**Kick-off memo: single-person air shower for cleanroom entrances**

Our cleanroom customers need a walk-through air shower that blows dust off one gowned person from both sides before entry. Plan for 300 a year, at a works cost of about €4,500.

**Site**
- It stands in a wall gap 1320 mm wide. Allow at most 1250 mm from handle to handle and 2350 mm in height, cable entry included.
- Floor inserts M10 lie 1050 mm apart across and 800 mm along the walk.
- Supply is 380 V, three phases, from above.
- Rooms are at 10 to 35 °C. Surfaces are wiped with 70% alcohol.
- It arrives whole, is lifted from above and weighs at most 400 kg.

**Use**
- Up to 300 passages a day, by people of up to 150 kg with what they carry.
- At least 650 mm clear at an open door, 700 mm between the side walls and 1900 mm headroom throughout.
- Jets of at least 20 m/s when the filters are due for change at 250 Pa. Their aim can be set by hand, at least 20° each way.
- Doors close themselves and open with at most 50 N at the handle.

**Safety**
- Never both doors open in normal use, and neither during a blow. Loss of power frees both.
- Emergency stops to ISO 13850 inside and on both faces.

**Service**
- It takes the customers' stock filter: H13, 600 x 600 x 120 mm, with a gasket on one face.
- Once it is installed, nobody can reach the outer side walls. Filters and fans must come out from inside.

**Design reasoning**

**What the 1320 gap leaves for each wall**

With 700 mm between the walls, each side can have at most 310 mm. Into that go a nozzle, a filter 120 deep, the air space behind it and a blower. I settle on cabinets 250 deep and a passage of 800, which makes a body 1300 wide.

From the passage face, the nozzle's inlet reaches 68 mm in, the filter lies from 82 to 202, its gasket and seat end at 211, and 38 mm remain behind for the air to spread.

**Where the blowers go**

One blower in the roof would fit under 2350 mm. But it would have to be lowered past the user's ceiling for service, and both walls would still need ducts. I put one blower at the foot of each wall instead, with the filter above it and a room for electrics at the top. Air enters by a grille and prefilter, rises behind the filter and leaves through the nozzles.

An ordinary motor of 0.55 kW is over 200 mm long. Behind a scroll 110 wide it takes all 310 mm before there is any room at the inlet. An external-rotor motor lies inside the wheel, so the inlet guard ends 93 mm behind the passage face.

**Pressure for the jets**

The wheel is 184 mm across and turns at 2770 rpm, so its rim runs at π x 0.184 x 2770 / 60 = 26.7 m/s. I estimate about 750 Pa from it. Prefilter and ducts take about 100 Pa and a spent filter 250. That leaves 400 Pa, and √(2 x 400 / 1.2) gives jets of about 26 m/s.

Each wall has six nozzles of 30 mm bore, in rows 700, 1070 and 1440 mm above the deck. Each is a hollow ball that swivels 24° until its collar meets the retainer. A sponge ring holds it and seals it.

**Keeping unfiltered air behind the filter**

The filter seals on a flat 3 mm flange. Four M6 rods and two bars squeeze its gasket from 8 to 5.4 mm. The sheet seat behind steps forward below the filter, which makes room for the blower's outlet and a ledge for the filter to stand on. The seat is seam-welded to two end plates on the bench, where the seams can be tested, before it goes into the cabinet.

At 750 Pa the nozzle panel, 860 x 1040 mm, is pushed into the booth with 0.86 x 1.04 x 750 = 670 N. Ribs and six M4 screws hold it against its foam.

**A body without a frame**

A tube frame with cladding means paying for two structures. Instead, folded cabinets of 304 sheet, 1.0 and 1.2 mm thick, carry the load themselves between a folded base and roof. This serves both cost and mass.

Under the 1.5 mm deck, channels 60 wide stand at a pitch of 125, so the floor is held every 60 to 65 mm.

For lifting, each outer roof corner has an M12 boss bolted straight to its cabinet by an M6. With two eye bolts carrying 295 kg and a factor of 1.5, each M6 takes 295 x 9.81 x 1.5 / 2 = 2.2 kN, or 108 MPa on its 20 mm².

**Doors that leave room for the user**

At the full 1250 mm the inside is about 1050 deep. A leaf that gives 650 clear and swings inward would leave the user 400 mm, so both doors open outward, to 95°.

The leaves are welded from 1.2 mm stainless tube 40 deep, with 5 mm toughened panes. Three lift-off hinges turn in acetal bushes. Their jamb leaves can shift 1.5 mm each way before they are clamped, which brings the pins into line.

Magnetic shear locks lie hidden in the roof and let go without current. A bought closer sits on the booth face of each door. Under it a body 2100 high would leave only 1850 of the 1900 headroom, so the body is 2160 high, which leaves 1850 + 60 = 1910. The closer's 18 N m over the 0.66 m from hinge to handle is 27 N. The linkage changes that and friction adds to it, so the real force must be measured. EN 1154 also allows a size 2 closer up to 36 N m on opening, or 55 N here, so its data sheet must show at most 50 x 0.66 = 33 N m.

**Stops and interlock**

Reed contacts report the doors and a light sensor reports the user. One board switches the fan contactor and both locks. The three stop buttons lie in series in the feed to contactor and locks, so any of them stops the fans and frees the doors.

**What 300 a year pays for**

- Sheet parts are laser-cut and folded. Press dies for such large panels would not pay back.
- Nozzle dishes, balls and retainers, 3,600 a year of each, are spun. The balls need a split mandrel.
- The acetal ring under each ball needs an accurate seat and skirt. At 3,600 a year it is moulded.
- Each booth uses 12 m each of two aluminium glazing profiles, enough to justify extrusion dies.
- Blower housings and wheels are zinc-plated steel and their trays galvanised. They lie upstream of the filter, so stainless would buy nothing.
- Filters, motors, closers, locks, switchgear and glass are bought.

**Building it, and getting back in**

1. Weld base, cabinets, roof and door frames, then regrain the visible faces and passivate.
2. Bolt cabinets to base and roof, and seal the seams.
3. Slide each blower in on runners, 10 mm low. Four bolts then draw it up and squeeze its outlet foam from 12 to 7.5 mm.
4. Wire the booth and close the roof.
5. Fit filters and wall panels. Unscrewed panels hang on hooks, so one person can handle them.
6. Drop the doors onto their pins, link the closers and glaze.

Service reverses steps 5 and 3 from inside the booth. On the left, the light sensor comes off before the blower.

**Check against the brief**

- Gap 1320: met, 1300. Handle to handle 1250: met, 1116. Height 2350: met, 2187 over the cable gland.
- Floor inserts: met, 1050 x 800.
- Supply: met, 380 V three-phase through the roof.
- 10 to 35 °C: to be tested.
- Alcohol: to be tested. The stainless skins suit it. Acrylic windows and stop discs might craze, so they are cut from PET sheet, which resists alcohol better, and go through the same test.
- Mass 400 kg: estimated at 295, to be weighed. Lifting: to be proof-loaded.
- 150 kg on the floor and 300 passages a day: to be tested.
- Clear way 650: met, 690 beside the closer of an open door. Between walls 700: met, 760 at the door stops, the narrowest place.
- Headroom 1900: met, 1910 under the closer of a shut door and 1975 under the arm of an open one.
- Jets 20 m/s: to be tested, estimated at 26. Aim 20°: met, 24°.
- Self-closing, and 50 N at the handle: to be tested.
- Interlock: to be tested on the finished controller. Release without power: met by the type of lock.
- Stops to ISO 13850: met for heads and heights. The stop circuit's PL c is still to be worked out, and the controller must be shown not to restart when a stop is released. All three have mushroom heads: 1660 above the deck in the booth, 1665 above the floor at the entry and 1690 at the exit. At 1863, beside the entry's wiring, a stop would lie 163 over the standard's 1700, and a flush one is hard to strike.
- Stock filter: it fits; its seal is to be leak-tested. Service from inside: met, the filter is 600 wide and the blower's tray 470, and the wall opens 800.
- €4,500: not costed. The frameless body, folded sheet, plated blowers and bought units serve it.

Two weak spots remain. Seat and clamp bars give a little, so a thin filter's gasket may be squeezed only 19% at the middle of its top edge. The stop nuts must therefore be set on the fitted filter, about half a turn deeper than nominal. And a 500 N shove on the nozzle panel may dent the sheet round its middle screws, which needs a test.

design.py (build123d, millimetres) builds the pieces and their assembly, and ends with product, the parts list, where each made piece names the folder of its shop programs. Its other words: bodies: what moves as one, the first standing still; joins: how the copies of a body hold; joints: a tree, each at 0 in the pose drawn; holds_by: the pair that keeps a setting, or hand, or load; stops: copies that meet at the end of a range; loops: pins that close a linkage; order: each copy with the way it comes from, and how far; show: about six seconds of the product at work; carries: the load of its use; yearly: how many are made in a year; spec: the ratings, loads, sizes and flows of such a product; drives: what moves each axis; tools: tool points with their payload; harnesses: wires and cables with their ends, holds and runs, cut to length. Part 1 of 5:

FILE: design.py
"""Single-person, double-blowing air shower."""
import math

from build123d import *


# ---- Body
WIDTH, DEPTH, HEIGHT = 1300, 1000, 2160
PASSAGE = 800
BASE_H, ROOF_H = 50, 70
SKIN, PLATE, STOUT, HEAVY = 1, 1.2, 1.5, 2  # sheet gauges; each is bent at an inside radius of its thickness
LONG_R = 3  # inside radius of the long bends in the outer skin, which are made in a wide die
SEAM = 0.2  # gap at a welded edge
RUNNING = 0.1  # play between the parts of a bought unit
CEILING = HEIGHT - ROOF_H
FOAM, FOAM_SET = 8, 5.4  # the HEPA filter's gasket, free and squeezed
CLEAR = {3: 3.4, 4: 4.5, 5: 5.5, 6: 6.6}  # clearance holes
LOOSE = {3: 5, 4: 5, 6: 8}  # wider ones, which take up the scatter of welded and folded work
PANEL_PLAY = 0.2  # of a button, key or gland in its hole
CORNER_R = 3  # of cut plates and windows
SINK = {d: 2.24 * d for d in (3, 4)}  # countersinks for ISO 10642 heads
CLINCH_HOLE = {4: 5.4, 5: 6.4, 6: 8.7}
CLINCH_BODY = {4: (7.9, 2), 5: (8.7, 2), 6: (11, 4)}
STANDOFF_D = {3: 4.2}
TAP_DRILL = {3: 2.5, 4: 3.3, 5: 4.2, 6: 5, 12: 10.2}
RIVET_NUT_HOLE, RIVET_NUT_HEAD, RIVET_NUT_HEAD_T, RIVET_NUT_NECK, RIVET_NUT_THREAD = 5, 8, 0.8, 3.7, (-4.5, -8.2)  # M3, flat head
ARMATURE_BACKING_T, HINGE_BACKING_T, CLOSER_BACKING_T, SHOE_BACKING_T = 3, 4, 5, 6  # tapped plates are as thick as their screws

# ---- Base and roof
CHANNEL_W, CHANNEL_L = 60, DEPTH - 10
CHANNEL_X = range(-375, 376, 125)  # their flanges carry the floor at less than a heel's width
ANCHOR_HOLE = 12  # for M10 floor anchors
CAP_T, CAP_PLAY = 0.8, 0.5  # the cap drops over the ceiling sheet
HEADER_H, HEADER_LIP = ROOF_H - CAP_T, 45  # the ceiling sheet is folded up into a channel over each door
EYE_BOSS_D, EYE_THREAD, EYE_HOLE = 25, 12, 14  # a boss in each corner of the roof takes an eye bolt M12, DIN 580
EYE_DEPTHS, EYE_FOOT_DEPTHS = (25, 32), (13, 17)  # tapped and drilled, for the eye bolt and for the cabinet's bolt
EYE_PLUG_L, EYE_PLUG_HEAD = 12, (20, 2)
BEAM_X, BEAM_L, BEAM_FLANGE = (275, 630), 700, 30
CAP_SCREW_Y = (-320, 0, 320)
LAMP_TRIM, LAMP_HOLE = 100, 80

# ---- Side cabinets. In a cabinet, x runs from the booth's wall outward and z is the height over the floor.
CABINET_W, CABINET_H = (WIDTH - PASSAGE) / 2, CEILING - BASE_H
BACK = CABINET_W - SKIN  # inside of the outer wall
INNER_Y = DEPTH / 2 - SKIN  # ends of the partitions
REBATE, REBATE_Y, OPENING_Y = 25, 433, 400  # the step that the wall panels lie in
SILL_H, SILL_LIP = 42, 70
TAB = 20  # welding flanges
LAP_Y = DEPTH / 2 - TAB
CORNER_BOLT, MIDDLE_BOLT = 26, 60  # from a cabinet's walls to the bolts that hold it to base and roof
MODULE_BOLTS = [(CABINET_W / 2 + s * (CABINET_W / 2 - (CORNER_BOLT if e else MIDDLE_BOLT)), e * (DEPTH / 2 - CORNER_BOLT)) for s in (-1, 1) for e in (-1, 0, 1)]
MODULE_WASHER, MODULE_PAD, MODULE_T = 44, 40, 4  # square plates lead each corner bolt's pull into column, skirt and header
PORT_X, PORT_Y, PORT_D = CABINET_W / 2, 400, 40  # anchors below; above, the sling that lifts the cabinet and then the cables
PORT_CLEAR = PORT_D + 10  # base and ceiling clear the ports' grommets
DECK_Z, LID_Z, DECK_FLANGE = 570, 1612, 55  # undersides of fan deck and plenum lid
WALL_GAP = 1  # the sealed joint between the two sheets of an outer wall
WALL_W = DEPTH / 2 - LONG_R - WALL_GAP / 2
STRIP_W, STRIP_Z = 30, [(BASE_H + TAB, DECK_Z), (DECK_Z + TAB, LID_Z), (LID_Z + TAB, CEILING - TAB)]  # strips back it between the partitions' flanges
CONDUIT_AT, CONDUIT_D, CONDUIT_PAST = (45, 465), 25, 15
RIB_Y, RIB_W, RIB_H, RIB_BRIM = 170, 40, 20, 15
RIB_Z = (DECK_Z + TAB + 3, LID_Z - 3)  # the wall's ribs hand their load to deck and lid
GUSSET_W, GUSSET_LONG, GUSSET_TIP = 14, 36, 8  # legs of the gusset behind each panel screw; a long one midway between deck and lid

# ---- Wall panels
SEAL_T, SEAL_SET = 8, 5.5  # the foam behind the panels' edges, free and squeezed
PANEL_W, PANEL_DEPTH = 860, REBATE - SEAL_SET
RETURN_Z, NOZZLE_PANEL_Z, COVER_Z = (95, 597), (600, 1640), (1643, 2045)
PANEL_SCREW_Y = 416
POST_D, POST_L, POST_SPIGOT, POST_DEPTHS = 10, REBATE - SKIN, 6, (11, 14)  # behind each panel screw; tapped and drilled so deep
NECK_D, NECK_Z = 7, (7, 18)  # the post's groove, from the rebate
HOOK_W, HOOK_REACH, HOOK_Z = 20, 20, (3, 16.5)  # an unscrewed panel hangs in its top posts' grooves, and lifts out
HOOK_LIFT = (POST_D - NECK_D) / 2 + 0.5
PANEL_RIB_L, PANEL_RIB_H, PANEL_RIB_TAB = 838, POST_L - 0.5, (3, 15)  # its crown laps the columns' lips, and its webs run on under the seal
EDGE_RIB_L, EDGE_RIB_FLANGE, EDGE_RIB_IN = 836, 12, 22  # along the nozzle panel's top and bottom, so far from the edge
RETURN_SCREWS, NOZZLE_PANEL_SCREWS, COVER_SCREWS = (148, 544), (650, 1120, 1590), (1693, 1995)
PANEL_SCREWS = [(s * PANEL_SCREW_Y, z) for z in RETURN_SCREWS + NOZZLE_PANEL_SCREWS + COVER_SCREWS for s in (-1, 1)]
LOW_GUSSET_UP = 6  # the lowest gussets stand beside their posts' welds, since the return panels hardly pull on them
GUSSETS, LONG_GUSSETS = ([(y, z + LOW_GUSSET_UP * (z == RETURN_SCREWS[0])) for y, z in PANEL_SCREWS if (z == NOZZLE_PANEL_SCREWS[1]) == long] for long in (False, True))
SEAL_W, SEAL_Y, SEAL_Z = 10, 426.5, (98.5, 598.5, 1641.5, 2041.5)
GRILLE_Z, GRILLE_ROWS, GRILLE_SLOTS = 227, 9, 13
SLOT_L, SLOT_W, SLOT_PITCH, ROW_PITCH = 45, 6, 53.5, 15

# ---- Nozzles. z is the depth behind the panel's face.
NOZZLE_ROWS = (750, 1120, 1490)
NOZZLES = [(y, z) for z in NOZZLE_ROWS for y in (-222, 222)]
DISH_D, DISH_MOUTH, DISH_FLOOR, DISH_DEPTH, DISH_T = 165, 140, 88, 24, 1
BALL_D, BALL_DEPTH, JET_D, JET_LIP, SPUN_T, SPUN_R = 76, 35, 30, 3, 0.8, 2
COLLAR_D, COLLAR_END = 50, 33  # the ball's inlet, which stops its swivel
RETAINER_D, RETAINER_FLOOR, RETAINER_HOLE, RETAINER_DEPTH = 168, 77, 70.8, 50.5
RING_BORE, RING_CORD = 70, 6  # ball and retainer squeeze this sponge ring by a third: it seals the ball and keeps it set
RING_DEPTH = RETAINER_DEPTH - RING_CORD / 2
NOZZLE_HOLE, NOZZLE_STUDS = 142, 155
DISH_HOLE, BALL_SEAT_D, BALL_SEAT_T, BALL_SEAT_PLAY, BALL_SEAT_RELIEF = 77, 82, 2, 0.3, 0.5  # the plastic ring that the ball bears on
SKIRT_BORE, SKIRT_TAPER, SKIRT_ROOT_R = 77, 0.2, 0.8  # its skirt passes round the ball, and keeps the sponge ring from rolling out of the retainer's corner
SWIVEL = 24

# ---- Filters
HEPA, HEPA_DEPTH, HEPA_RIM, HEPA_Z = 600, 120, 20, 1120
SEAT_X, RISER_X, HEPA_PLAY = 210, 85, 0.5  # a nozzle's ball, swivelled to its stop, stays 6 before the filter's frame
SEAT_FLANGE_T, SEAT_OPENING, SEAT_OPENING_R = 3, HEPA - 2 * HEPA_RIM, 5
GUIDE_FOOT, GUIDE_H, GUIDE_LEAD, GUIDE_FLARE = 15, 28, 10, 5
PLEATS, PLEAT_T, PLEAT_FRONT, PLEAT_REAR = 24, 8, 4, HEPA_DEPTH - 12
SEAT_FACE = SEAT_X - SEAT_FLANGE_T
HEPA_X = SEAT_FACE - FOAM_SET - HEPA_DEPTH  # its clean face
SEAT_Y, SEAT_LAND = 360, 8  # the rear plenum ends inside the wall's opening, and its end plates stand so far past their seams
ROD_Y, ROD_L, ROD_PAST = 330, 165, 8  # the clamp rods pass so far through the seat
SEAT_NUT_HOLE = 13
BAR_L, BAR_W, BAR_H, BAR_SPAN = 2 * (ROD_Y + 15), 25, 16, 380
BAR_Z = (HEPA_Z - BAR_SPAN / 2, HEPA_Z + BAR_SPAN / 2)
PREFILTER_L, PREFILTER_H, PREFILTER_T, PREFILTER_RIM, PREFILTER_PLAY, POCKET_H = 720, 180, 20, 12, 0.5, 160
POCKET_LIP, POCKET_PLAY, POCKET_SPLAY = 18, 2, 2  # the side rails stand off the prefilter, and lean out by so many degrees to lead it in
TEST_PORTS = [(x, -330) for x in (48, 150)]  # M5, under the fan deck, after and before the filter: its pressure drop and the test aerosol are measured here

# ---- Blowers. z runs along the axis from the inside of the motor plate to the inlet, y is up.
FAN_X, FAN_Z, FAN_RPM = 208, 360, 2770
SCROLL_W, WRAPPER_T = 110, 1
SCROLL_R, SCROLL_STEP, TONGUE_X, TONGUE_R = 161, 18, 73, 5  # the spiral closes by one step a quarter turn
SCROLL_FLAT, TONGUE_LEAD = 10, 8  # the arcs end so far short of a full quarter, and the last one starts so far before the top
SCROLL_RIM, SCROLL_CROP = 10, (TONGUE_X - 30, 60)  # the side plates stand past the wrapper, and their idle corner is cropped
OUTLET_GASKET_T, OUTLET_GASKET_SET = 12, 7.5  # free and squeezed; it is still squeezed 30% when the mounts have sagged
OUTLET_Y = DECK_Z - OUTLET_GASKET_SET - HEAVY - FAN_Z  # underside of the outlet flange
OUTLET_L, OUTLET_X, OUTLET_RIM, OUTLET_R = SCROLL_R - TONGUE_X, (SCROLL_R + TONGUE_X) / 2, 18, 3
OUTLET_GASKET_W = 15
FOOT_Y, FOOT_L = -170, 32
MOUNT_D, MOUNT_H, MOUNT_X, MOUNT_OUT = 20, 20, 100, 19
MOUNT_PLATE_D, MOUNT_PLATE_T, MOUNT_STUD = 19.4, 2, 18
MOUNTS = [(x, z) for z in (-MOUNT_OUT, SCROLL_W + MOUNT_OUT) for x in (-MOUNT_X, MOUNT_X)]
WHEEL_D, WHEEL_EYE, WHEEL_Z, WHEEL_W = 184, 145, 22, 80
BLADES, BLADE_ROOT, BLADE_R, BLADE_ARC, BLADE_T = 36, 75, 14, 75, 0.8
INLET_HOLE, INLET_THROAT, INLET_DEPTH, INLET_R, INLET_SCREWS, INLET_D = 188, 140, 10, 16, 204, 220
GUARD_SLOT, GUARD_RINGS, GUARD_SPOKES, GUARD_SPOKE_W = 6, range(14, 79, 8), 6, 3  # ISO 13857: slots of 6 lie 10 or more from the wheel
ROTOR_D, ROTOR_PLAY, ROTOR_END, ROTOR_FLANGE_D, ROTOR_FLANGE_Z, ROTOR_SCREWS = 102, 0.2, 92, 128, 16, 116
STATOR_FLANGE_D, STATOR_FLANGE_T, STATOR_SCREWS, STATOR_TAPPED = 92, 14, 70, 12
CORE_D, CORE_Z, AIR_GAP, SHAFT_D, SHAFT_Z = 80, (20, 84), 0.4, 12, 8
TRAY_X, TRAY_W, TRAY_L, TRAY_H = 149, 188, 470, 20
TRAY_Z = FAN_Z + FOOT_Y - MOUNT_H  # its face, which is bolted up under the brackets' top flanges
TRAY_DROP = 10  # it slides in so much lower, on runners, and the outlet flange passes clear under the free gasket
TRAY_BOLT_X, TRAY_BOLT_Y, BRACKET_WEB = 60, 217, 26  # a bracket's web stands so far beyond its bolts

# ---- Doors. Both hang on the +x cabinet and open outward.
DOOR_GAP, DOOR_T, TUBE_WALL, TUBE_R = 4, 40, 1.2, 2
DOOR_Z0, DOOR_Z1 = BASE_H + 3, CEILING - DOOR_GAP
DOOR_Y = (DEPTH - DOOR_T) / 2
STILE_W, RAIL_H, TOP_RAIL_H = 60, 100, 120
STILE_X, STILE_Z = PASSAGE / 2 - DOOR_GAP - STILE_W / 2, DOOR_Z0 + STOUT
STILE_L = DOOR_Z1 - STOUT - STILE_Z
VENT_D = 6  # lets the air out of the rails as they are welded shut
WINDOW_W = 2 * STILE_X - STILE_W
WINDOW_H = (DOOR_Z1 - DOOR_Z0 - 2 * RAIL_H - TOP_RAIL_H) / 2
MID_Z, TOP_RAIL_Z = DOOR_Z0 + 1.5 * RAIL_H + WINDOW_H, DOOR_Z1 - TOP_RAIL_H / 2
WINDOW_Z = [MID_Z + s * (RAIL_H + WINDOW_H) / 2 for s in (-1, 1)]
GLASS_T, GLASS_ROOM, GLAZING_W = 5, 4, 8
BEAD_W, BEAD_H, BEAD_SCREW_Y, BEAD_SCREW_END = 13, 9, 9, 70
BEAD_FOOT, BEAD_TOE, BEAD_RELIEF = 2, 13, 9.5  # the inner bead's foot runs under the pane into a relief of the outer bead, and the same screws hold both
HINGE_X, HINGE_Y, HINGE_Z = PASSAGE / 2 - DOOR_GAP / 2, DEPTH / 2 + 8, (201, 1588, 1938)
KNUCKLE_D, KNUCKLE_L, KNUCKLE_EDGE = 14, 64, 1
PIN_D, PIN_L, PIN_PLAY = 8, 24, 0.3
BUSH_D, BUSH_L, BUSH_FLANGE, BUSH_PRESS, BUSH_LEAD = 10, 21, 1, 0.08, 0.5  # the door's weight keeps the bush on its flange
SOCKET_DRILL, SOCKET_DRILLED, SOCKET_REAMED, SOCKET_LEAD = 9.8, 27, 24, 0.5
LEAF_T, LEAF_W, LEAF_H = 3, 39, KNUCKLE_L - 4
LEAF_BACKING_X, LEAF_BACKING_W, LEAF_BACKING_H = 35, 43, 90  # the tapped plate in the jamb
LEAF_FLOAT_HOLE = 7  # leaf and plate clamp the jamb between them, and are set by 1.5 each way until the pins are in line
LEAF_SCREWS = [(y, z) for y in (20, 38) for z in (-20, 20)]  # from the pin's axis and the leaf's middle
LEAF_Z = (KNUCKLE_L + BUSH_FLANGE) / 2
DOOR_SWING = 95
STOP_W, STOP_T, STOP_WALL, STOP_R = 20, 10, 1, 1.5
DOOR_SEAL_W, DOOR_SEAL_H, DOOR_SEAL_SET = 12, 4.8, 3.6  # free, and bent by the shut door
SWEEP_L, SWEEP_W, SWEEP_H = 2 * (STILE_X - TUBE_R) + STILE_W, 10, DOOR_Z0 - BASE_H + 0.5  # shuts the gap under the leaf
STOP_Y = DEPTH / 2 - DOOR_T - DOOR_SEAL_SET  # the face that carries the seal
HANDLE_X, HANDLE_SPAN, HANDLE_D, HANDLE_WALL, HANDLE_R, HANDLE_LEG = -260, 190, 16, 1.5, 32, 10
HANDLE_FEET = (HANDLE_X - HANDLE_SPAN / 2, HANDLE_X + HANDLE_SPAN / 2)
ROSE_D, ROSE_H = 22, 8
SPIGOT_D, SPIGOT_L, FOOT_BORE = HANDLE_D - 2 * HANDLE_WALL - 0.2, 6, 10.5  # the inner foot passes over the bolt's head
SPACER_D, SPACER_BORE, SPACER_HOLE, SPACER_PROUD = 8.5, 6.5, 8.6, 6  # it stays the handle in the door's inner wall; the set screw bears on it under the bolt's head
SPACER_L = DOOR_T - TUBE_WALL + SPACER_PROUD
CLOSER_X, CLOSER_Y, CLOSER_Z = 222, 432, 1993  # the spindle
CLOSER_ENDS, CLOSER_H, CLOSER_DEPTH = (-71, 87), 36, 48
CLOSER_BACK = DEPTH / 2 - DOOR_T - CLOSER_Y
CLOSER_SCREWS, CLOSER_SEAT = [(x, z) for x in (-60, 76) for z in (-9, 9)], 14
CLOSER_NOSE_D, CLOSER_NOSE_L, SPINDLE_D, ARM_NECK_D = 30, 16, 14, 20
ARM_L, ARM_W, ARM_T, ARM_HUB_Z, ARM_CRANK = 230, 24, 8, 36, (50, 130)
FOREARM_L, FOREARM_W, FOREARM_Z, EYE_D, PIVOT_D, PIVOT_HEAD = 170, 22, 2058, 24, 8, 13
SHOE_X, SHOE_Y, SHOE_T, SHOE_OFF = 145, 350, 5, (17.5, -18)  # the pivot, and the plate's middle from there
SHOE_SCREWS = [(x * 42.5, y * 25) for x in (-1, 1) for y in (-1, 1)]
SHOE_PLATE, SHOE_BACKING = (110, 70), (2 * (BEAM_X[0] - SHOE_X - SHOE_OFF[0]) - BEAM_FLANGE, 90)  # the backing leads the stop's blow into ceiling and roof beam
SHOE_PEG_D, SHOE_PEG_REACH, BUFFER_D, BUFFER_PAST = 16, 45, 24, 4  # the buffer stands past the forearm above and below
LOCK_X, LOCK_Y, LOCK_L, LOCK_W, LOCK_EARS = -210, 478, 165, 24, 186  # concealed shear lock
LOCK_H, LOCK_PLATE_L, ARMATURE_H, ARMATURE_PLATE_T = 30, LOCK_EARS + 18, 22, 2
MAGNET_SCREWS, MAGNET_SEAT, SADDLE_L = [(-72, 0), (72, 0)], (8, 5), LOCK_L + 7  # the magnet goes up through the ceiling, and is screwed from below to a saddle
MORTISE_AT, MORTISE_L, MORTISE_W, MORTISE_R = (LOCK_X, DOOR_Y - LOCK_Y), LOCK_L + 1, LOCK_W + 1, 3.5  # of the armature
ARMATURE_BACKING = (18, 30)  # under each of its ears
REED_Z, REED_D = 1830, 9.5

# ---- Electrics, all in the -x cabinet
BUTTON_X, BUTTON_Z, BUTTON_D, LEGEND_T = -(PASSAGE + CABINET_W) / 2, 1665, 22, 1
BUTTON_DEPTH, KEY_DEPTH, TAB_L = 30, 18, 6  # behind their panels, with 2.8 x 0.5 tabs to DIN 46244
BUTTON_HEAD, BUTTON_HEAD_H, BUTTON_CAP, BUTTON_TRAVEL, BUTTON_THREAD = 25, 2.2, 13, 3, 16
KEY_HEAD, KEY_HEAD_H, KEY_CAP, KEY_TRAVEL, KEY_THREAD, PANEL_NUT_H = 14, 1.5, 9, 1.5, 12, 3
MUSHROOM_D, MUSHROOM_H, MUSHROOM_STEM, MUSHROOM_TRAVEL, MUSHROOM_DISC = 40, 13, 10, 4, 60  # the three stops, ISO 13850
EXIT_STOP_Z, SWITCH_Z = 1690, 1820  # on the clean side's face
DOOR_BUTTON_X, DOOR_BUTTON_Z = -455, 1640  # there too, by the door's edge: it frees the exit for who is going out
SWITCH_W, SWITCH_DEPTH, SWITCH_PITCH, SWITCH_MOUTH_Z, SWITCH_TAPPED = 60, 60, 13, -42, 10  # the main switch behind its panel
SWITCH_PLATE, SWITCH_PLATE_T, SWITCH_HOLE, SWITCH_SHAFT = 66, 5, 12, 8
SWITCH_GRIP, SWITCH_HUB_D, PADLOCK_AT, PADLOCK_HOLE = (14, 60, 26), 36, (24, 16), 7
SWITCH_SCREWS = [(x, y) for x in (-24, 24) for y in (-24, 24)]
FASCIA_AT, FASCIA, FASCIA_T, FASCIA_WINDOW = (224, 1736), (76, 136), 3, (66, 114)  # the buttons' plate stays in the wall when the control cover comes off
FASCIA_SCREWS, FASCIA_CUT = [(x, y) for x in (-26, 26) for y in (-60, 60)], (44, 96)
RELEASE_AT, KEYS_AT, KEY_D = (0, -26), [(-14, 38), (14, 38)], 12  # on that plate; the stop is under the 1700 of ISO 13850 over the deck
SERVICE_AT, SERVICE_DEPTH, KEYWAY = (0, 16), 21, (1.5, 5)  # the key switch without which the time keys are dead
BOARD_AT, BOARD_L, BOARD_W, BOARD_T, BOARD_STAND = (150, 1890), 160, 100, 1.6, 18
BOARD_R, BOARD_HOLE, BOARD_EDGE = 2, 3.2, 5
BOARD_SOCKETS = {  # what it serves, edge, place along it, pitch, nets from pin 1
    "J1": ("supply", "right", 20, 5.08, ("+24V_IN", "GND")),
    "J2": ("coil", "right", 7, 3.81, ("COIL", "GND")),
    "J3": ("entry lock", "left", 9, 3.81, ("LOCK1", "GND")),
    "J4": ("exit lock", "left", 21, 3.81, ("LOCK2", "GND")),
    "J5": ("lamp", "left", 33, 3.81, ("LAMP", "GND")),
    "J6": ("outer stop", "left", -5, 3.81, ("+24V", "STOP_LINK")),
    "J7": ("inner stop", "right", -29, 3.81, ("STOP_LINK", "+24V_RUN")),
    "J8": ("entry reed", "left", -17, 3.81, ("+24V", "DOOR1")),
    "J9": ("exit reed", "right", 33, 3.81, ("+24V", "DOOR2")),
    "J10": ("sensor", "left", -31, 3.81, ("+24V", "GND", "BEAM")),
    "J11": ("keys", "right", -11, 2.5, ("UP", "KEYS", "DOWN", "KEYS", "KEYS", "GND", "CALL", "GND")),
    "J12": ("loudspeaker", "bottom", 60, 2.5, ("SPK+", "SPK-")),
}
BOARD_HOLES = [(x * (BOARD_L / 2 - BOARD_EDGE), y * (BOARD_W / 2 - BOARD_EDGE)) for x in (-1, 1) for y in (-1, 1)]
CARRIER_X, CARRIER_W, CARRIER_DEPTH = 34, 220, 70  # the controller's bracket
SPEAKER_AT, SPEAKER_CUT, SPEAKER_PITCH = (BOARD_AT[0], 1755), 50, 53
SPEAKER_TABS, SPEAKER_STAND = (37, 0, -14), 30  # its rim stands close behind the cover's holes
SPEAKER_W, SPEAKER_T = 66, 0.8  # its frame
SOUND_HOLE, SOUND_PITCH, SOUND_RINGS = 5, 8, 3
SPEAKER_HOLES = [(x * SPEAKER_PITCH / 2, y * SPEAKER_PITCH / 2) for x in (-1, 1) for y in (-1, 1)]
PORTHOLE_L, PORTHOLE_W, PORTHOLE_T, PORTHOLE_LAP = 48, 34, 2, 8  # windows of the display and the light sensor
SENSOR_Z, SENSOR_X, SENSOR_W, SENSOR_HX, SENSOR_HY = 515, 8, 15.6, 34, 37
SENSOR_PLUG = (-12.6, -35.25, SENSOR_W / 2)  # mouth of its M12 plug
SENSOR_STUDS = [(38, 24), (56, 24)]  # the bracket comes off to let the blower out
SENSOR_L, SENSOR_H, HANGER_X, HANGER_W, HANGER_Y, HANGER_PAST = 42, 48.5, 30, 40, 34, 27  # the sensor and its bracket
GEAR_AT, GEAR_L, GEAR_H, GEAR_RISE = (190, 1814), 400, 280, RIB_H + HEAVY  # the gear plate
BEARER_X, BEARER_L, GEAR_BOLT_Y = 125, 356, 130
EARTH_Y, EARTH_LUG_T = -164, 0.8  # a ring terminal lies between the stud's first nut and its lock washer
BOND_X, BOND_OFF = 195, 11  # studs of the straps that earth the roof and the far cabinet; each passes its port so far off the middle
GEAR_BOLTS = [(x * BEARER_X, y * GEAR_BOLT_Y) for x in (-1, 1) for y in (-1, 1)]
DUCT_L, DUCT_W, DUCT_H, DUCT_Y, DUCT_SLOT, DUCT_PITCH = 380, 25, 40, 98, 8, 20  # four ducts frame the rail
DUCT_X, SIDE_DUCT_L, DIN_L, SCREWED_END = (DUCT_L - DUCT_W) / 2, 2 * DUCT_Y - DUCT_W - 4, 326, 7
DIN_UNITS = {  # wide, high, deep, height of the nose, depth of the shoulders, poles
    "Rail end stop": (8, 45, 32, 20, 24, 0), "Earth terminal": (5.2, 47.7, 42, 33.4, 31.5, 1), "Main breaker": (71.2, 85, 68, 45, 44, 4), "Control breaker": (17.8, 85, 68, 45, 44, 1),
    "Contactor": (45, 58, 73, 34.8, 51.1, 5), "Overload breaker": (45, 90, 75, 45, 48, 3), "Power supply": (40, 90, 100, 60, 88, 4)}
DIN_ROW = ["Rail end stop-1", "Earth terminal-1", "Earth terminal-2", "Main breaker-1", "Control breaker-1", "Contactor-1", "Overload breaker-1",
           "Overload breaker-2", "Power supply-1", "Earth terminal-3", "Rail end stop-2"]  # from the supply's side
DIN_BACK, DIN_FACE, MOUTH_DEPTH = 2, 5.5, 4  # a unit's back over the plate

# ---- Cables and their mounts
SUPPLY_CABLE_D, FAN_CABLE_D, LOAD_CABLE_D, REED_CABLE_D, PAIR_D = 10, 6.4, 5, 4.2, 3
TIE_BASE, TIE_H = 25, 6
GLAND_D, GLAND_THREAD, GLAND_FLATS, GLAND_H, GLAND_NUT = 20, 8, 25, 27, (26, 6)
PORT_OFF, PORT_TIE = 7, 45  # from a port's middle to the two cables that share it, and to the ties before and behind it
MOTOR_OUTLET_D, MOTOR_PLUG_HOLE, MOTOR_LEAD_Z = 16, 30, -HEAVY - TIE_H - FAN_CABLE_D / 2
LOCK_LEAD, LOCK_NOTCH, LAMP_LEAD, REED_L = (0, 0, 22), 16, (-8, 0, 38), 25

X, Y, Z = Vector(1, 0, 0), Vector(0, 1, 0), Vector(0, 0, 1)
LOW = (Align.CENTER, Align.CENTER, Align.MIN)
CUT = Mode.SUBTRACT
BOTH = (-1, 1)


# ======================================================================== Features
def at(point, way, x_dir=None):
    """A place whose z axis points along way."""
    return Location(Plane(origin=point, x_dir=x_dir, z_dir=way))


def ring_of(d, count, start=0):
    """Points on a pitch circle."""
    return [(d / 2 * math.cos(a), d / 2 * math.sin(a)) for a in (math.radians(start + k * 360 / count) for k in range(count))]


def block(x0, x1, y0, y1, z0, z1, mode=Mode.ADD):
    """A pad or notch on the piece in hand."""
    with Locations(((x0 + x1) / 2, (y0 + y1) / 2, (z0 + z1) / 2)):
        Box(abs(x1 - x0), abs(y1 - y0), abs(z1 - z0), mode=mode)


def boss(d, z0, z1, points=((0, 0),), mode=Mode.ADD):
    """Round bosses or bores along z on the piece in hand."""
    with Locations(*[(x, y, min(z0, z1)) for x, y in points]):
        Cylinder(d / 2, abs(z1 - z0), align=LOW, mode=mode)


def holes(d, points, way=Z, reach=5):
    """Holes in the piece in hand, reach to each side of the points."""
    with Locations(*[at(Vector(*p), way) for p in points]):
        Cylinder(d / 2, 2 * reach, mode=CUT)


def folded(points, t):
    """Section of a sheet t thick that lies to the left of the points. A corner's inside radius is t, or its third number."""
    spots = [Vector(*p[:2]) for p in points]
    ways = [(b - a).normalized() for a, b in zip(spots, spots[1:])]
    lefts = [Z.cross(w) for w in ways]
    with BuildSketch() as section:
        with BuildLine():
            for face in (0, t):
                here = spots[0] + lefts[0] * face
                for k in range(1, len(spots) - 1):
                    hand = math.copysign(1, ways[k - 1].cross(ways[k]).Z)
                    radius = (points[k][2] if len(points[k]) > 2 else t) + t * (hand > 0)
                    setback = radius * math.tan(math.radians(ways[k - 1].get_angle(ways[k])) / 2)
                    centre, arm = spots[k] - ways[k - 1] * setback + lefts[k - 1] * hand * radius, face - hand * radius
                    arc = [centre + n * arm for n in (lefts[k - 1], (lefts[k - 1] + lefts[k]).normalized(), lefts[k])]
                    Line(here, arc[0])
                    ThreePointArc(*arc)
                    here = arc[2]
                Line(here, spots[-1] + lefts[-1] * face)
            for k in (0, -1):
                Line(spots[k], spots[k] + lefts[k] * t)
        make_face()
    return section.sketch


def both_sides(half):
    """The points of a symmetric section, from those of its right half."""
    return [(-p[0], *p[1:]) for p in reversed(half)] + list(half)


def pan(length, width, depth, t, r):
    """A sheet on z = 0 with four flanges folded up and welded at the corners."""
    with BuildPart() as tray:
        for plane, span, run in ((Plane.XZ, length, width), (Plane.YZ, width, length)):
            extrude(plane * folded(both_sides([(span / 2, 0, r), (span / 2, depth)]), t), run / 2 - t - r, both=True)
            with BuildSketch(plane):
                with Locations(*[(s * (span - t) / 2, t + r) for s in BOTH]):
                    Rectangle(t, depth - t - r, align=LOW[1:])
            extrude(amount=run / 2 - t - SEAM, both=True)  # the flanges meet at their inner edges
    return tray.part


def turned(*outline):
    """A solid of revolution about z through (radius, z) points."""
    with BuildPart() as body:
        with BuildSketch(Plane.XZ):
            Polygon(*outline, align=None)
        revolve(axis=Axis.Z)
    return body.part


def blind_thread(d, depths, z, way):
    """Outline of a tapped hole that runs this way from a face at z, from its mouth to the drill's point."""
    (tapped, drilled), core = depths, TAP_DRILL[d]
    return [(r, z + way * depth) for r, depth in ((d / 2, 0), (d / 2, tapped), (core / 2, tapped), (core / 2, drilled), (0, drilled + 0.3 * core))]


def spun(points, t):
    with BuildPart() as shell:
        revolve(Plane.XZ * folded(points, t), axis=Axis.Z)
    return shell.part


def box_section(w, h, wall=TUBE_WALL, r=TUBE_R):
    with BuildSketch() as section:
        RectangleRounded(w, h, r)
        RectangleRounded(w - 2 * wall, h - 2 * wall, r - wall, mode=CUT)
    return section.sketch


def slab(length, width, t, r=0, rim=0):
    """A flat piece on z = 0; with a rim it is a frame."""
    with BuildPart() as flat:
        with BuildSketch():
            RectangleRounded(length, width, r) if r else Rectangle(length, width)
            if rim:
                Rectangle(length - 2 * rim, width - 2 * rim, mode=CUT)
        extrude(amount=t)
    return flat.part


def other_hand(piece):
    with BuildPart() as twin:
        add(piece)
        mirror(about=Plane.XZ, mode=Mode.REPLACE)
    return twin.part


def on_both_cabinets(points):
    """Plan points of a cabinet, as they lie in the product."""
    return [(s * (PASSAGE / 2 + x), s * y) for s in (1, -1) for x, y in points]


PORTS = [(PORT_X, s * PORT_Y) for s in BOTH]


# ======================================================================== Base and roof
def make_base_deck():
    """The floor, face on z = 0; it is fitted with its flanges down."""
    with BuildPart() as deck:
        add(pan(WIDTH, DEPTH, BASE_H, STOUT, LONG_R))
        holes(LOOSE[6], on_both_cabinets(MODULE_BOLTS))
        holes(PORT_CLEAR, on_both_cabinets(PORTS))
    return deck.part


def square_plate(side, hole):
    with BuildPart() as plate:
        add(slab(side, side, MODULE_T, CORNER_R))
        holes(hole, [(0, 0)])
    return plate.part


def make_module_washer():
    return square_plate(MODULE_WASHER, CLEAR[6])


def make_module_pad():
    return square_plate(MODULE_PAD, CLINCH_HOLE[6])


def floor_channel(t):
    with BuildPart() as channel:
        extrude(Plane.XZ * folded(both_sides([(CHANNEL_W / 2, 0), (CHANNEL_W / 2, BASE_H - STOUT)]), t), CHANNEL_L / 2, both=True)
    return channel.part


def make_base_channel():
    return floor_channel(PLATE)


def make_anchor_channel():
    with BuildPart() as channel:
        add(floor_channel(STOUT))
        holes(ANCHOR_HOLE, [(0, s * PORT_Y) for s in BOTH])
    return channel.part


ARMATURE_EARS = [(LOCK_X + s * LOCK_EARS / 2, e * LOCK_Y) for e in BOTH for s in BOTH]
EYES = on_both_cabinets([(x, y) for x, y in MODULE_BOLTS if x > PORT_X and y])
EYE_BOSS_L = HEADER_H - PLATE - MODULE_T
SHOE_HOLES = [(SHOE_X + SHOE_OFF[0] + x, e * (SHOE_Y - SHOE_OFF[1] - y)) for e in BOTH for x, y in SHOE_SCREWS]


def make_ceiling_sheet():
    edge = DEPTH / 2 - CAP_T - CAP_PLAY
    with BuildPart() as roof:
        extrude(Plane.YZ * folded(both_sides([(edge, 0, LONG_R), (edge, HEADER_H, LONG_R), (edge - HEADER_LIP, HEADER_H)]), PLATE), WIDTH / 2 - CAP_T - LONG_R, both=True)
        holes(LOOSE[6], on_both_cabinets(MODULE_BOLTS))
        holes(EYE_BOSS_D + SEAM, [(x, y, HEADER_H) for x, y in EYES])
        holes(PORT_CLEAR, on_both_cabinets(PORTS))
        holes(CLEAR[6], SHOE_HOLES)
        holes(LAMP_HOLE, [(0, 0)])
        with Locations(*[(LOCK_X, e * LOCK_Y) for e in BOTH]):
            Box(MORTISE_L, MORTISE_W, 4 * PLATE, mode=CUT)
    return roof.part


def make_lifting_boss():
    """The nut of a cabinet's corner bolt, with the eye bolt's thread above."""
    return turned(*reversed(blind_thread(6, EYE_FOOT_DEPTHS, 0, 1)), (EYE_BOSS_D / 2, 0), (EYE_BOSS_D / 2, EYE_BOSS_L), *blind_thread(EYE_THREAD, EYE_DEPTHS, EYE_BOSS_L, -1))


def make_lock_saddle():
    high = LOCK_H - PLATE + STOUT
    with BuildPart() as saddle:
        add(hat_section(LOCK_W, STOUT, SADDLE_L, high))
        holes(CLINCH_HOLE[4], [(x, y, high) for x, y in MAGNET_SCREWS])
    return saddle.part


def make_roof_beam():
    high, half = HEADER_H - PLATE, BEAM_FLANGE / 2
    with BuildPart() as beam:
        extrude(Plane.XZ * folded([(half, high), (-half, high), (-half, 0), (half, 0)], PLATE), BEAM_L / 2, both=True)
        holes(CLINCH_HOLE[4], [(0, y, high) for y in CAP_SCREW_Y])
    return beam.part


def make_shoe_backing_plate():
    with BuildPart() as plate:
        add(slab(*SHOE_BACKING, SHOE_BACKING_T, CORNER_R))
        boss(6, 0, SHOE_BACKING_T, SHOE_SCREWS, CUT)  # M6
    return plate.part


CAP_SCREWS = [(s * x, y) for s in (1, -1) for x in BEAM_X for y in CAP_SCREW_Y]
GLAND_AT = (-PASSAGE / 2 - PORT_X, PORT_Y - PORT_OFF)


def make_roof_cap():
    """Top on z = 0; it is fitted with its flanges down."""
    with BuildPart() as cap:
        add(pan(WIDTH, DEPTH, ROOF_H, CAP_T, LONG_R))
        holes(LOOSE[4], CAP_SCREWS)
        holes(EYE_HOLE, EYES)
        holes(GLAND_D + PANEL_PLAY, [(GLAND_AT[0], -GLAND_AT[1])])  # M20 cable gland, EN 62444
    return cap.part


# ======================================================================== Side cabinets
def make_outer_wall():
    return slab(WALL_W, CABINET_H, SKIN)


def seam_strip(low, high):
    return slab(STRIP_W, high - low - 2 * SEAM, SKIN)


def make_lower_seam_strip():
    return seam_strip(*STRIP_Z[0])


def make_middle_seam_strip():
    return seam_strip(*STRIP_Z[1])


def make_upper_seam_strip():
    return seam_strip(*STRIP_Z[2])


def column():
    """The lap for the outer wall, the face, the jamb and its rebate in one sheet, at +y and standing on z = 0."""
    section = [(BACK, LAP_Y), (BACK, DEPTH / 2, LONG_R), (0, DEPTH / 2, LONG_R), (0, REBATE_Y, LONG_R), (REBATE, REBATE_Y, LONG_R), (REBATE, OPENING_Y)]
    with BuildPart() as post:
        extrude(folded(section, SKIN), CABINET_H, dir=Z)
        for z in (0, CABINET_H):  # the sills' lips take the place of the column's
            block(REBATE - LONG_R, REBATE + 5, 0, REBATE_Y + 5, z - SILL_LIP - SEAM, z + SILL_LIP + SEAM, CUT)
        holes(POST_SPIGOT + SEAM, [(REBATE, y, z - BASE_H) for y, z in PANEL_SCREWS[1::2]], X)
    return post.part


def make_exit_hinge_column():
    with BuildPart() as post:
        add(column())
        holes(LEAF_FLOAT_HOLE, [(0, HINGE_Y - y, h - LEAF_Z + z - BASE_H) for h in HINGE_Z for y, z in LEAF_SCREWS], X)
    return post.part


def make_entry_hinge_column():
    return other_hand(make_exit_hinge_column())


def lock_column():
    with BuildPart() as post:
        add(column())
        holes(REED_D, [(0, DOOR_Y, REED_Z - BASE_H)], X)
    return post.part


def make_entry_lock_column():
    with BuildPart() as post:
        add(lock_column())
        holes(BUTTON_D + PANEL_PLAY, [(CABINET_W / 2, DEPTH / 2, BUTTON_Z - BASE_H)], Y)
    return post.part


def make_exit_lock_column():
    switch = Vector(CABINET_W / 2, -DEPTH / 2, SWITCH_Z - BASE_H)
    with BuildPart() as post:
        add(other_hand(lock_column()))
        holes(BUTTON_D + PANEL_PLAY, [(CABINET_W / 2, -DEPTH / 2, EXIT_STOP_Z - BASE_H), (-DOOR_BUTTON_X - PASSAGE / 2, -DEPTH / 2, DOOR_BUTTON_Z - BASE_H)], Y)
        holes(SWITCH_HOLE, [switch], Y)
        holes(CLEAR[4], [switch + (x, 0, z) for x, z in SWITCH_SCREWS], Y)
    return post.part


SPIGOT_OUTLINE = [(POST_SPIGOT / 2 - 0.2, -SKIN), (POST_SPIGOT / 2, 0.2 - SKIN), (POST_SPIGOT / 2, 0), (POST_D / 2, 0)]


def make_panel_standoff():
    """Stands on a column's lip, z = 0; its spigot is welded from behind."""
    low, high = NECK_Z
    return turned((0, -SKIN), *SPIGOT_OUTLINE, (POST_D / 2, low), (NECK_D / 2, low), (NECK_D / 2, high), (POST_D / 2, high), (POST_D / 2, POST_L), *blind_thread(4, POST_DEPTHS, POST_L, -1))


def partition_ends(front_y, front_x):
    """Gives the partition in hand a flat tongue that fills each column. Its front flange ends at front_y, and its bend at front_x."""
    back_y, jamb_y, gap = LAP_Y - SEAM, REBATE_Y + SKIN + SEAM, SKIN + SEAM
    for s in BOTH:
        block(-1, REBATE + 10, s * front_y, s * DEPTH, -1, 100, CUT)
        block(BACK - 10, CABINET_W, s * back_y, s * DEPTH, -1, 100, CUT)
        block(REBATE + gap, BACK - 2.5 * PLATE, s * front_y, s * (INNER_Y - LONG_R), 0, PLATE)
        for x, y in ((gap + BACK / 3, jamb_y), (2 * BACK / 3 - gap, back_y + PLATE)):
            with Locations((x, s * (y + INNER_Y) / 2)):
                add(slab(2 * BACK / 3, INNER_Y - y, PLATE, LONG_R))
        block(-1, front_x + PLATE / 2, s * front_y, s * (front_y + PLATE), -1, 2 * PLATE, CUT)  # bend relief


def make_cabinet_end():
    """Floor of a cabinet with its sill; turned over, it is the top."""
    section = [(REBATE, SILL_LIP), (REBATE, SILL_H), (0, SILL_H), (0, 0), (BACK, 0), (BACK, TAB)]
    with BuildPart() as end:
        extrude(Plane.XZ * folded(section, PLATE), INNER_Y - PLATE, both=True)
        partition_ends(REBATE_Y - SEAM, 0)
        holes(LOOSE[6], MODULE_BOLTS)
        holes(PORT_D, PORTS)
    return end.part


def partition():
    """Crosses a cabinet, with a front flange for the panels' seal."""
    with BuildPart() as sheet:
        extrude(Plane.XZ * folded([(REBATE, DECK_FLANGE), (REBATE, 0), (BACK, 0), (BACK, TAB)], PLATE), INNER_Y - PLATE, both=True)
        partition_ends(OPENING_Y - SEAM, REBATE + 2 * PLATE)
        holes(CONDUIT_D + SEAM, [CONDUIT_AT])
    return sheet.part


def make_plenum_lid():
    return partition()


def make_fan_deck():
    with BuildPart() as deck:
        add(partition())
        block(FAN_X - SCROLL_W, FAN_X, -SCROLL_R, -TONGUE_X, -1, 5, CUT)  # the blower's outlet
        holes(CLINCH_HOLE[5], TEST_PORTS)
    return deck.part


def make_sensor_fan_deck():
    with BuildPart() as deck:
        add(make_fan_deck())
        holes(4, SENSOR_STUDS)  # M4 clinch studs
    return deck.part


HEPA_RODS = [(s * ROD_Y, z) for z in BAR_Z for s in BOTH]


def filter_opening(plane):
    with BuildSketch(plane) as opening:
        RectangleRounded(SEAT_OPENING, SEAT_OPENING, SEAT_OPENING_R)
    return opening.sketch


def make_filter_seat():
    """Parts the rear plenum from the clean one. The filter stands on its step, before the opening, the origin."""
    top, step, foot, riser = LID_Z - HEPA_Z, -HEPA / 2, DECK_Z + 2 * PLATE - HEPA_Z, RISER_X - SEAT_X
    with BuildPart() as seat:
        extrude(Plane.XZ * folded([(TAB, top), (0, top), (0, step), (riser, step), (riser, foot), (riser - TAB, foot)], PLATE), SEAT_Y, both=True)
        extrude(filter_opening(Plane.YZ), 5, both=True, mode=CUT)
        holes(SEAT_NUT_HOLE, [(0, y, z - HEPA_Z) for y, z in HEPA_RODS], X)
    return seat.part


def make_near_plenum_end():
    """Shuts the rear plenum on the side of the blower's outlet. The seat is seam-welded to its face, z = 0, and its flanges lap the deck, y = 0, the outer wall and the lid."""
    high, step = (z - DECK_Z - PLATE for z in (LID_Z, HEPA_Z - HEPA / 2))
    with BuildPart() as end:
        with Locations((BACK / 2, high / 2)):
            add(pan(BACK, high, TAB, PLATE, PLATE))
        block(0, RISER_X - TAB, 0, high, 0, TAB, CUT)
        with Locations(((SEAT_X - SEAT_LAND) / 2, step + SEAT_LAND + high / 2)):
            add(slab(SEAT_X - SEAT_LAND, high, TAB, CORNER_R), mode=CUT)  # room for a hand beside the filter
        block(BACK - 2.5 * PLATE, BACK, 0, TAB, 0, TAB, CUT)  # the deck's own flange, with the bend reliefs
        block(BACK - 3 * PLATE, BACK - PLATE - SEAM, 3 * PLATE, TAB - PLATE, 0, PLATE)  # a tongue is welded to that flange
    return end.part


def make_far_plenum_end():
    return other_hand(make_near_plenum_end())


def make_filter_flange():
    """The flat, jointless face that a 600 x 600 gasket filter seals on; it takes the pull of the clamp rods."""
    low, high = SEAT_FLANGE_T / 2 - HEPA / 2, HEPA / 2 + TAB
    with BuildPart() as flange:
        with Locations((0, middle((low, high)))):
            add(slab(BAR_L, high - low, SEAT_FLANGE_T, CORNER_R))
        extrude(filter_opening(Plane.XY), SEAT_FLANGE_T, mode=CUT)
        holes(CLINCH_HOLE[6], [(y, z - HEPA_Z) for y, z in HEPA_RODS])
    return flange.part


def hat_section(length, t, wide=RIB_W, high=RIB_H):
    with BuildPart() as rib:
        extrude(Plane.XZ * folded(both_sides([(wide / 2, high - t), (wide / 2, 0), (wide / 2 + RIB_BRIM, 0)]), t), length / 2, both=True)
    return rib.part


def make_wall_rib():
    """Keeps the outer wall flat under the plenum's pressure."""
    return hat_section(RIB_Z[1] - RIB_Z[0], SKIN)


def rebate_gusset(*leg):
    """Wraps the back of a column's rebate, whose corner is the origin, and ties the lip to the jamb."""
    lip = REBATE_Y + SKIN - OPENING_Y
    with BuildPart() as gusset:
        with BuildSketch() as outline:
            Polygon((0, 0), (0, -lip), (GUSSET_W, -lip), (GUSSET_W, GUSSET_W), *leg, (-REBATE, 0), align=None)
            fillet(outline.vertices(), LONG_R + SKIN / 2)
        extrude(amount=STOUT / 2, both=True)
    return gusset.part


def make_rebate_gusset():
    return rebate_gusset((-REBATE, GUSSET_W))


def make_long_rebate_gusset():
    return rebate_gusset((GUSSET_TIP - REBATE, GUSSET_LONG), (-REBATE, GUSSET_LONG))


def make_conduit():
    length = LID_Z - DECK_Z + 2 * CONDUIT_PAST
    with BuildPart() as tube:
        boss(CONDUIT_D, 0, length)
        boss(CONDUIT_D - 2 * TUBE_WALL, 0, length, mode=CUT)
    return tube.part


def make_fan_bracket():
    """Its two bolts lift the blower's tray off the runner to the top flange, which sets the squeeze of the outlet gasket."""
    high = TRAY_Z + HEAVY - BASE_H - PLATE
    with BuildPart() as bracket:
        extrude(Plane.YZ * folded([(-TAB, 0), (BRACKET_WEB, 0), (BRACKET_WEB, high), (-TAB, high)], HEAVY), TRAY_W / 2, both=True)
        holes(LOOSE[6], [(s * TRAY_BOLT_X, 0, high) for s in BOTH])
    return bracket.part

def make_tray_runner():
    """An angle inside a fan bracket's web, y = 0."""
    with BuildPart() as runner:
        extrude(Plane.YZ * folded([(-TAB, 0), (0, 0), (0, TAB)], HEAVY), TRAY_W / 2, both=True)
    return runner.part


def door_stop(length):
    with BuildPart() as stop:
        extrude(box_section(STOP_W, STOP_T, STOP_WALL, STOP_R), length / 2, both=True)
    return stop.part


def make_jamb_stop():
    return door_stop(CABINET_H - 2 * SEAM)


def make_head_stop():
    return door_stop(PASSAGE - 2 * STOP_W - 1)


DOOR_SEAL_IN = STOP_W - 2 - DOOR_SEAL_W / 2  # middle of the seal, from wall and ceiling
DOOR_SEAL = [(x - DOOR_SEAL_W / 2, z) for x, z in ((0, 0), (DOOR_SEAL_W, 0), (DOOR_SEAL_W, 1), (3.5, 1), (DOOR_SEAL_W - 0.5, DOOR_SEAL_H - 1), (DOOR_SEAL_W - 0.8, DOOR_SEAL_H), (0, 1))]
SWEEP = [(x - SWEEP_W / 2, z) for x, z in ((0, 0), (SWEEP_W, 0), (SWEEP_W, 1), (3, 1), (SWEEP_W - 1, SWEEP_H - 0.7), (SWEEP_W - 1.2, SWEEP_H), (0, 1))]


def door_seal(length, section=DOOR_SEAL):
    """A self-adhesive lip section along y, soft enough for the closer's spring."""
    with BuildPart() as seal:
        with BuildSketch(Plane.XZ):
            Polygon(*section, align=None)
        extrude(amount=length / 2, both=True)
    return seal.part


def make_jamb_seal():
    return door_seal(CABINET_H - 2)


def make_head_seal():
    return door_seal(PASSAGE - 2 * DOOR_SEAL_IN - DOOR_SEAL_W)


def make_door_sweep():
    return door_seal(SWEEP_L, SWEEP)


# ======================================================================== Wall panels: face on z = 0, x along the wall, y up from the middle
def middle(span):
    return sum(span) / 2


def wall_panel(span, screws):
    with BuildPart() as panel:
        add(pan(PANEL_W, span[1] - span[0], PANEL_DEPTH, SKIN, SKIN))
        holes(LOOSE[4], [(s * PANEL_SCREW_Y, z - middle(span)) for z in screws for s in BOTH])
    return panel.part


def make_return_panel():
    short = SLOT_L - SLOT_PITCH / 2  # the slots that end a staggered row
    with BuildPart() as panel:
        add(wall_panel(RETURN_Z, RETURN_SCREWS))
        with BuildSketch():
            with Locations((0, GRILLE_Z - middle(RETURN_Z))):
                with GridLocations(SLOT_PITCH, 2 * ROW_PITCH, GRILLE_SLOTS, GRILLE_ROWS // 2 + 1):
                    SlotOverall(SLOT_L, SLOT_W)
                with GridLocations(SLOT_PITCH, 2 * ROW_PITCH, GRILLE_SLOTS - 1, GRILLE_ROWS // 2):
                    SlotOverall(SLOT_L, SLOT_W)
                with GridLocations((GRILLE_SLOTS - 0.5) * SLOT_PITCH, 2 * ROW_PITCH, 2, GRILLE_ROWS // 2):
                    SlotOverall(short, SLOT_W)
        extrude(amount=SKIN, mode=CUT)
    return panel.part


def make_sensor_return_panel():
    with BuildPart() as panel:
        add(make_return_panel())
        with BuildSketch():
            with Locations((0, SENSOR_Z - middle(RETURN_Z))):
                RectangleRounded(PORTHOLE_W, PORTHOLE_L, CORNER_R)
        extrude(amount=SKIN, mode=CUT)
    return panel.part


NOZZLE_STUDS_AT = ring_of(NOZZLE_STUDS, 3, 90)


def make_nozzle_panel():
    seats = [(y, z - middle(NOZZLE_PANEL_Z)) for y, z in NOZZLES]
    with BuildPart() as panel:
        add(wall_panel(NOZZLE_PANEL_Z, NOZZLE_PANEL_SCREWS))
        holes(NOZZLE_HOLE, seats)
        holes(LOOSE[3], [(x + dx, y + dy) for x, y in seats for dx, dy in NOZZLE_STUDS_AT])
    return panel.part


def make_panel_rib():
    """Crosses the nozzle panel between two rows. Its webs are welded to the panel's side flanges; under a push its crown lands on the columns."""
    reach = PANEL_W / 2 - SKIN - SEAM
    with BuildPart() as rib:
        add(hat_section(PANEL_RIB_L, SKIN, high=PANEL_RIB_H))
        for s in BOTH:
            block(s * RIB_W / 2, s * (RIB_W / 2 + SKIN), -reach, reach, *PANEL_RIB_TAB)
    return rib.part


def make_panel_hook():
    """An angle inside a panel's side flange, x = 0."""
    with BuildPart() as hook:
        extrude(Plane.XZ * folded([(0, HOOK_Z[0]), (0, HOOK_Z[1]), (-HOOK_REACH, HOOK_Z[1])], STOUT), HOOK_W / 2, both=True)
    return hook.part


def make_panel_edge_rib():
    """A Z section that keeps the nozzle panel's edge, at +y, on its foam against the plenum's pressure."""
    high = PANEL_DEPTH - 2 * SKIN
    with BuildPart() as rib:
        extrude(Plane.YZ * folded([(-EDGE_RIB_FLANGE, 0), (0, 0), (0, high), (EDGE_RIB_FLANGE, high)], SKIN), EDGE_RIB_L / 2, both=True)
    return rib.part


def make_upper_cover():
    return wall_panel(COVER_Z, COVER_SCREWS)


def make_control_cover():
    with BuildPart() as cover:
        add(make_upper_cover())
        with BuildSketch(Plane(origin=(0, -middle(COVER_Z), 0))):
            with Locations(BOARD_AT):
                RectangleRounded(PORTHOLE_L, PORTHOLE_W, CORNER_R)
            with Locations(FASCIA_AT):
                RectangleRounded(*FASCIA_WINDOW, CORNER_R)
            with Locations(SPEAKER_AT):
                with Locations((0, 0), *[p for k in range(1, SOUND_RINGS + 1) for p in ring_of(2 * k * SOUND_PITCH, 6 * k)]):
                    Circle(SOUND_HOLE / 2)
        extrude(amount=SKIN, mode=CUT)
    return cover.part


def make_upright_panel_seal():
    return slab(SEAL_W, SEAL_Z[-1] - SEAL_Z[0] + SEAL_W, SEAL_T)


def make_cross_panel_seal():
    return slab(2 * SEAL_Y - SEAL_W, SEAL_W, SEAL_T)


def make_red_window():
    return slab(PORTHOLE_L + 2 * PORTHOLE_LAP, PORTHOLE_W + 2 * PORTHOLE_LAP, PORTHOLE_T, CORNER_R)


# ======================================================================== Nozzles
def make_nozzle_dish():
    return spun([(DISH_HOLE / 2, DISH_DEPTH), (DISH_FLOOR / 2, DISH_DEPTH, SPUN_R), (DISH_MOUTH / 2, -DISH_T, SPUN_R), (DISH_D / 2, -DISH_T)], DISH_T)


BALL_OVER_SEAT = BALL_DEPTH - DISH_DEPTH - DISH_T
SKIRT_H = RING_DEPTH - RING_CORD / 2 - DISH_DEPTH - DISH_T


def make_nozzle_seat_ring():
    """Lies on the dish's back, z = 0, with a spigot in its hole. A round relief at the spigot's root clears the dish's cut edge. The skirt's end is the sponge ring's shoulder."""
    spigot, rim, bore = (DISH_HOLE - BALL_SEAT_PLAY) / 2, BALL_SEAT_D / 2, SKIRT_BORE / 2
    with BuildPart() as ring:
        add(turned((0, -DISH_T), (spigot - 0.1, -DISH_T), (spigot, 0), (rim - SKIRT_TAPER, 0), (rim, SKIRT_H),
                   (bore, SKIRT_H), (bore - SKIRT_TAPER, BALL_SEAT_T), (0, BALL_SEAT_T)))
        fillet(ring.edges().filter_by(GeomType.CIRCLE).group_by(Axis.Z)[-2], SKIRT_ROOT_R)
        Torus(spigot + BALL_SEAT_RELIEF, BALL_SEAT_RELIEF, mode=CUT)
        with Locations((0, 0, BALL_OVER_SEAT)):
            Sphere(BALL_D / 2, mode=CUT)
    return ring.part


def make_nozzle_ball():
    """A hollow ball about the origin, which runs out at 45 degrees to the jet's hole and to the inlet collar."""
    apex, nose = BALL_D / math.sqrt(2), JET_D / 2 + JET_LIP
    return spun([(JET_D / 2, nose - apex), (nose, nose - apex, SPUN_R), (apex, 0, BALL_D / 2 - SPUN_T), (COLLAR_D / 2, apex - COLLAR_D / 2, SPUN_R), (COLLAR_D / 2, COLLAR_END)], SPUN_T)


def make_nozzle_retainer():
    with BuildPart() as retainer:
        add(spun([(RETAINER_HOLE / 2, RETAINER_DEPTH), (RETAINER_FLOOR / 2, RETAINER_DEPTH, SPUN_R), (NOZZLE_HOLE / 2, SKIN, SPUN_R), (RETAINER_D / 2, SKIN)], SPUN_T))
        holes(CLEAR[3], NOZZLE_STUDS_AT)
    return retainer.part


# ======================================================================== Filters
def make_hepa_frame():
    with BuildPart() as frame:
        add(slab(HEPA, HEPA, HEPA_DEPTH, rim=HEPA_RIM))
        with Locations((0, 0, HEAVY)):
            Box(HEPA - 2 * HEAVY, HEPA - 2 * HEAVY, HEPA_DEPTH - 2 * HEAVY, align=LOW, mode=CUT)
    return frame.part
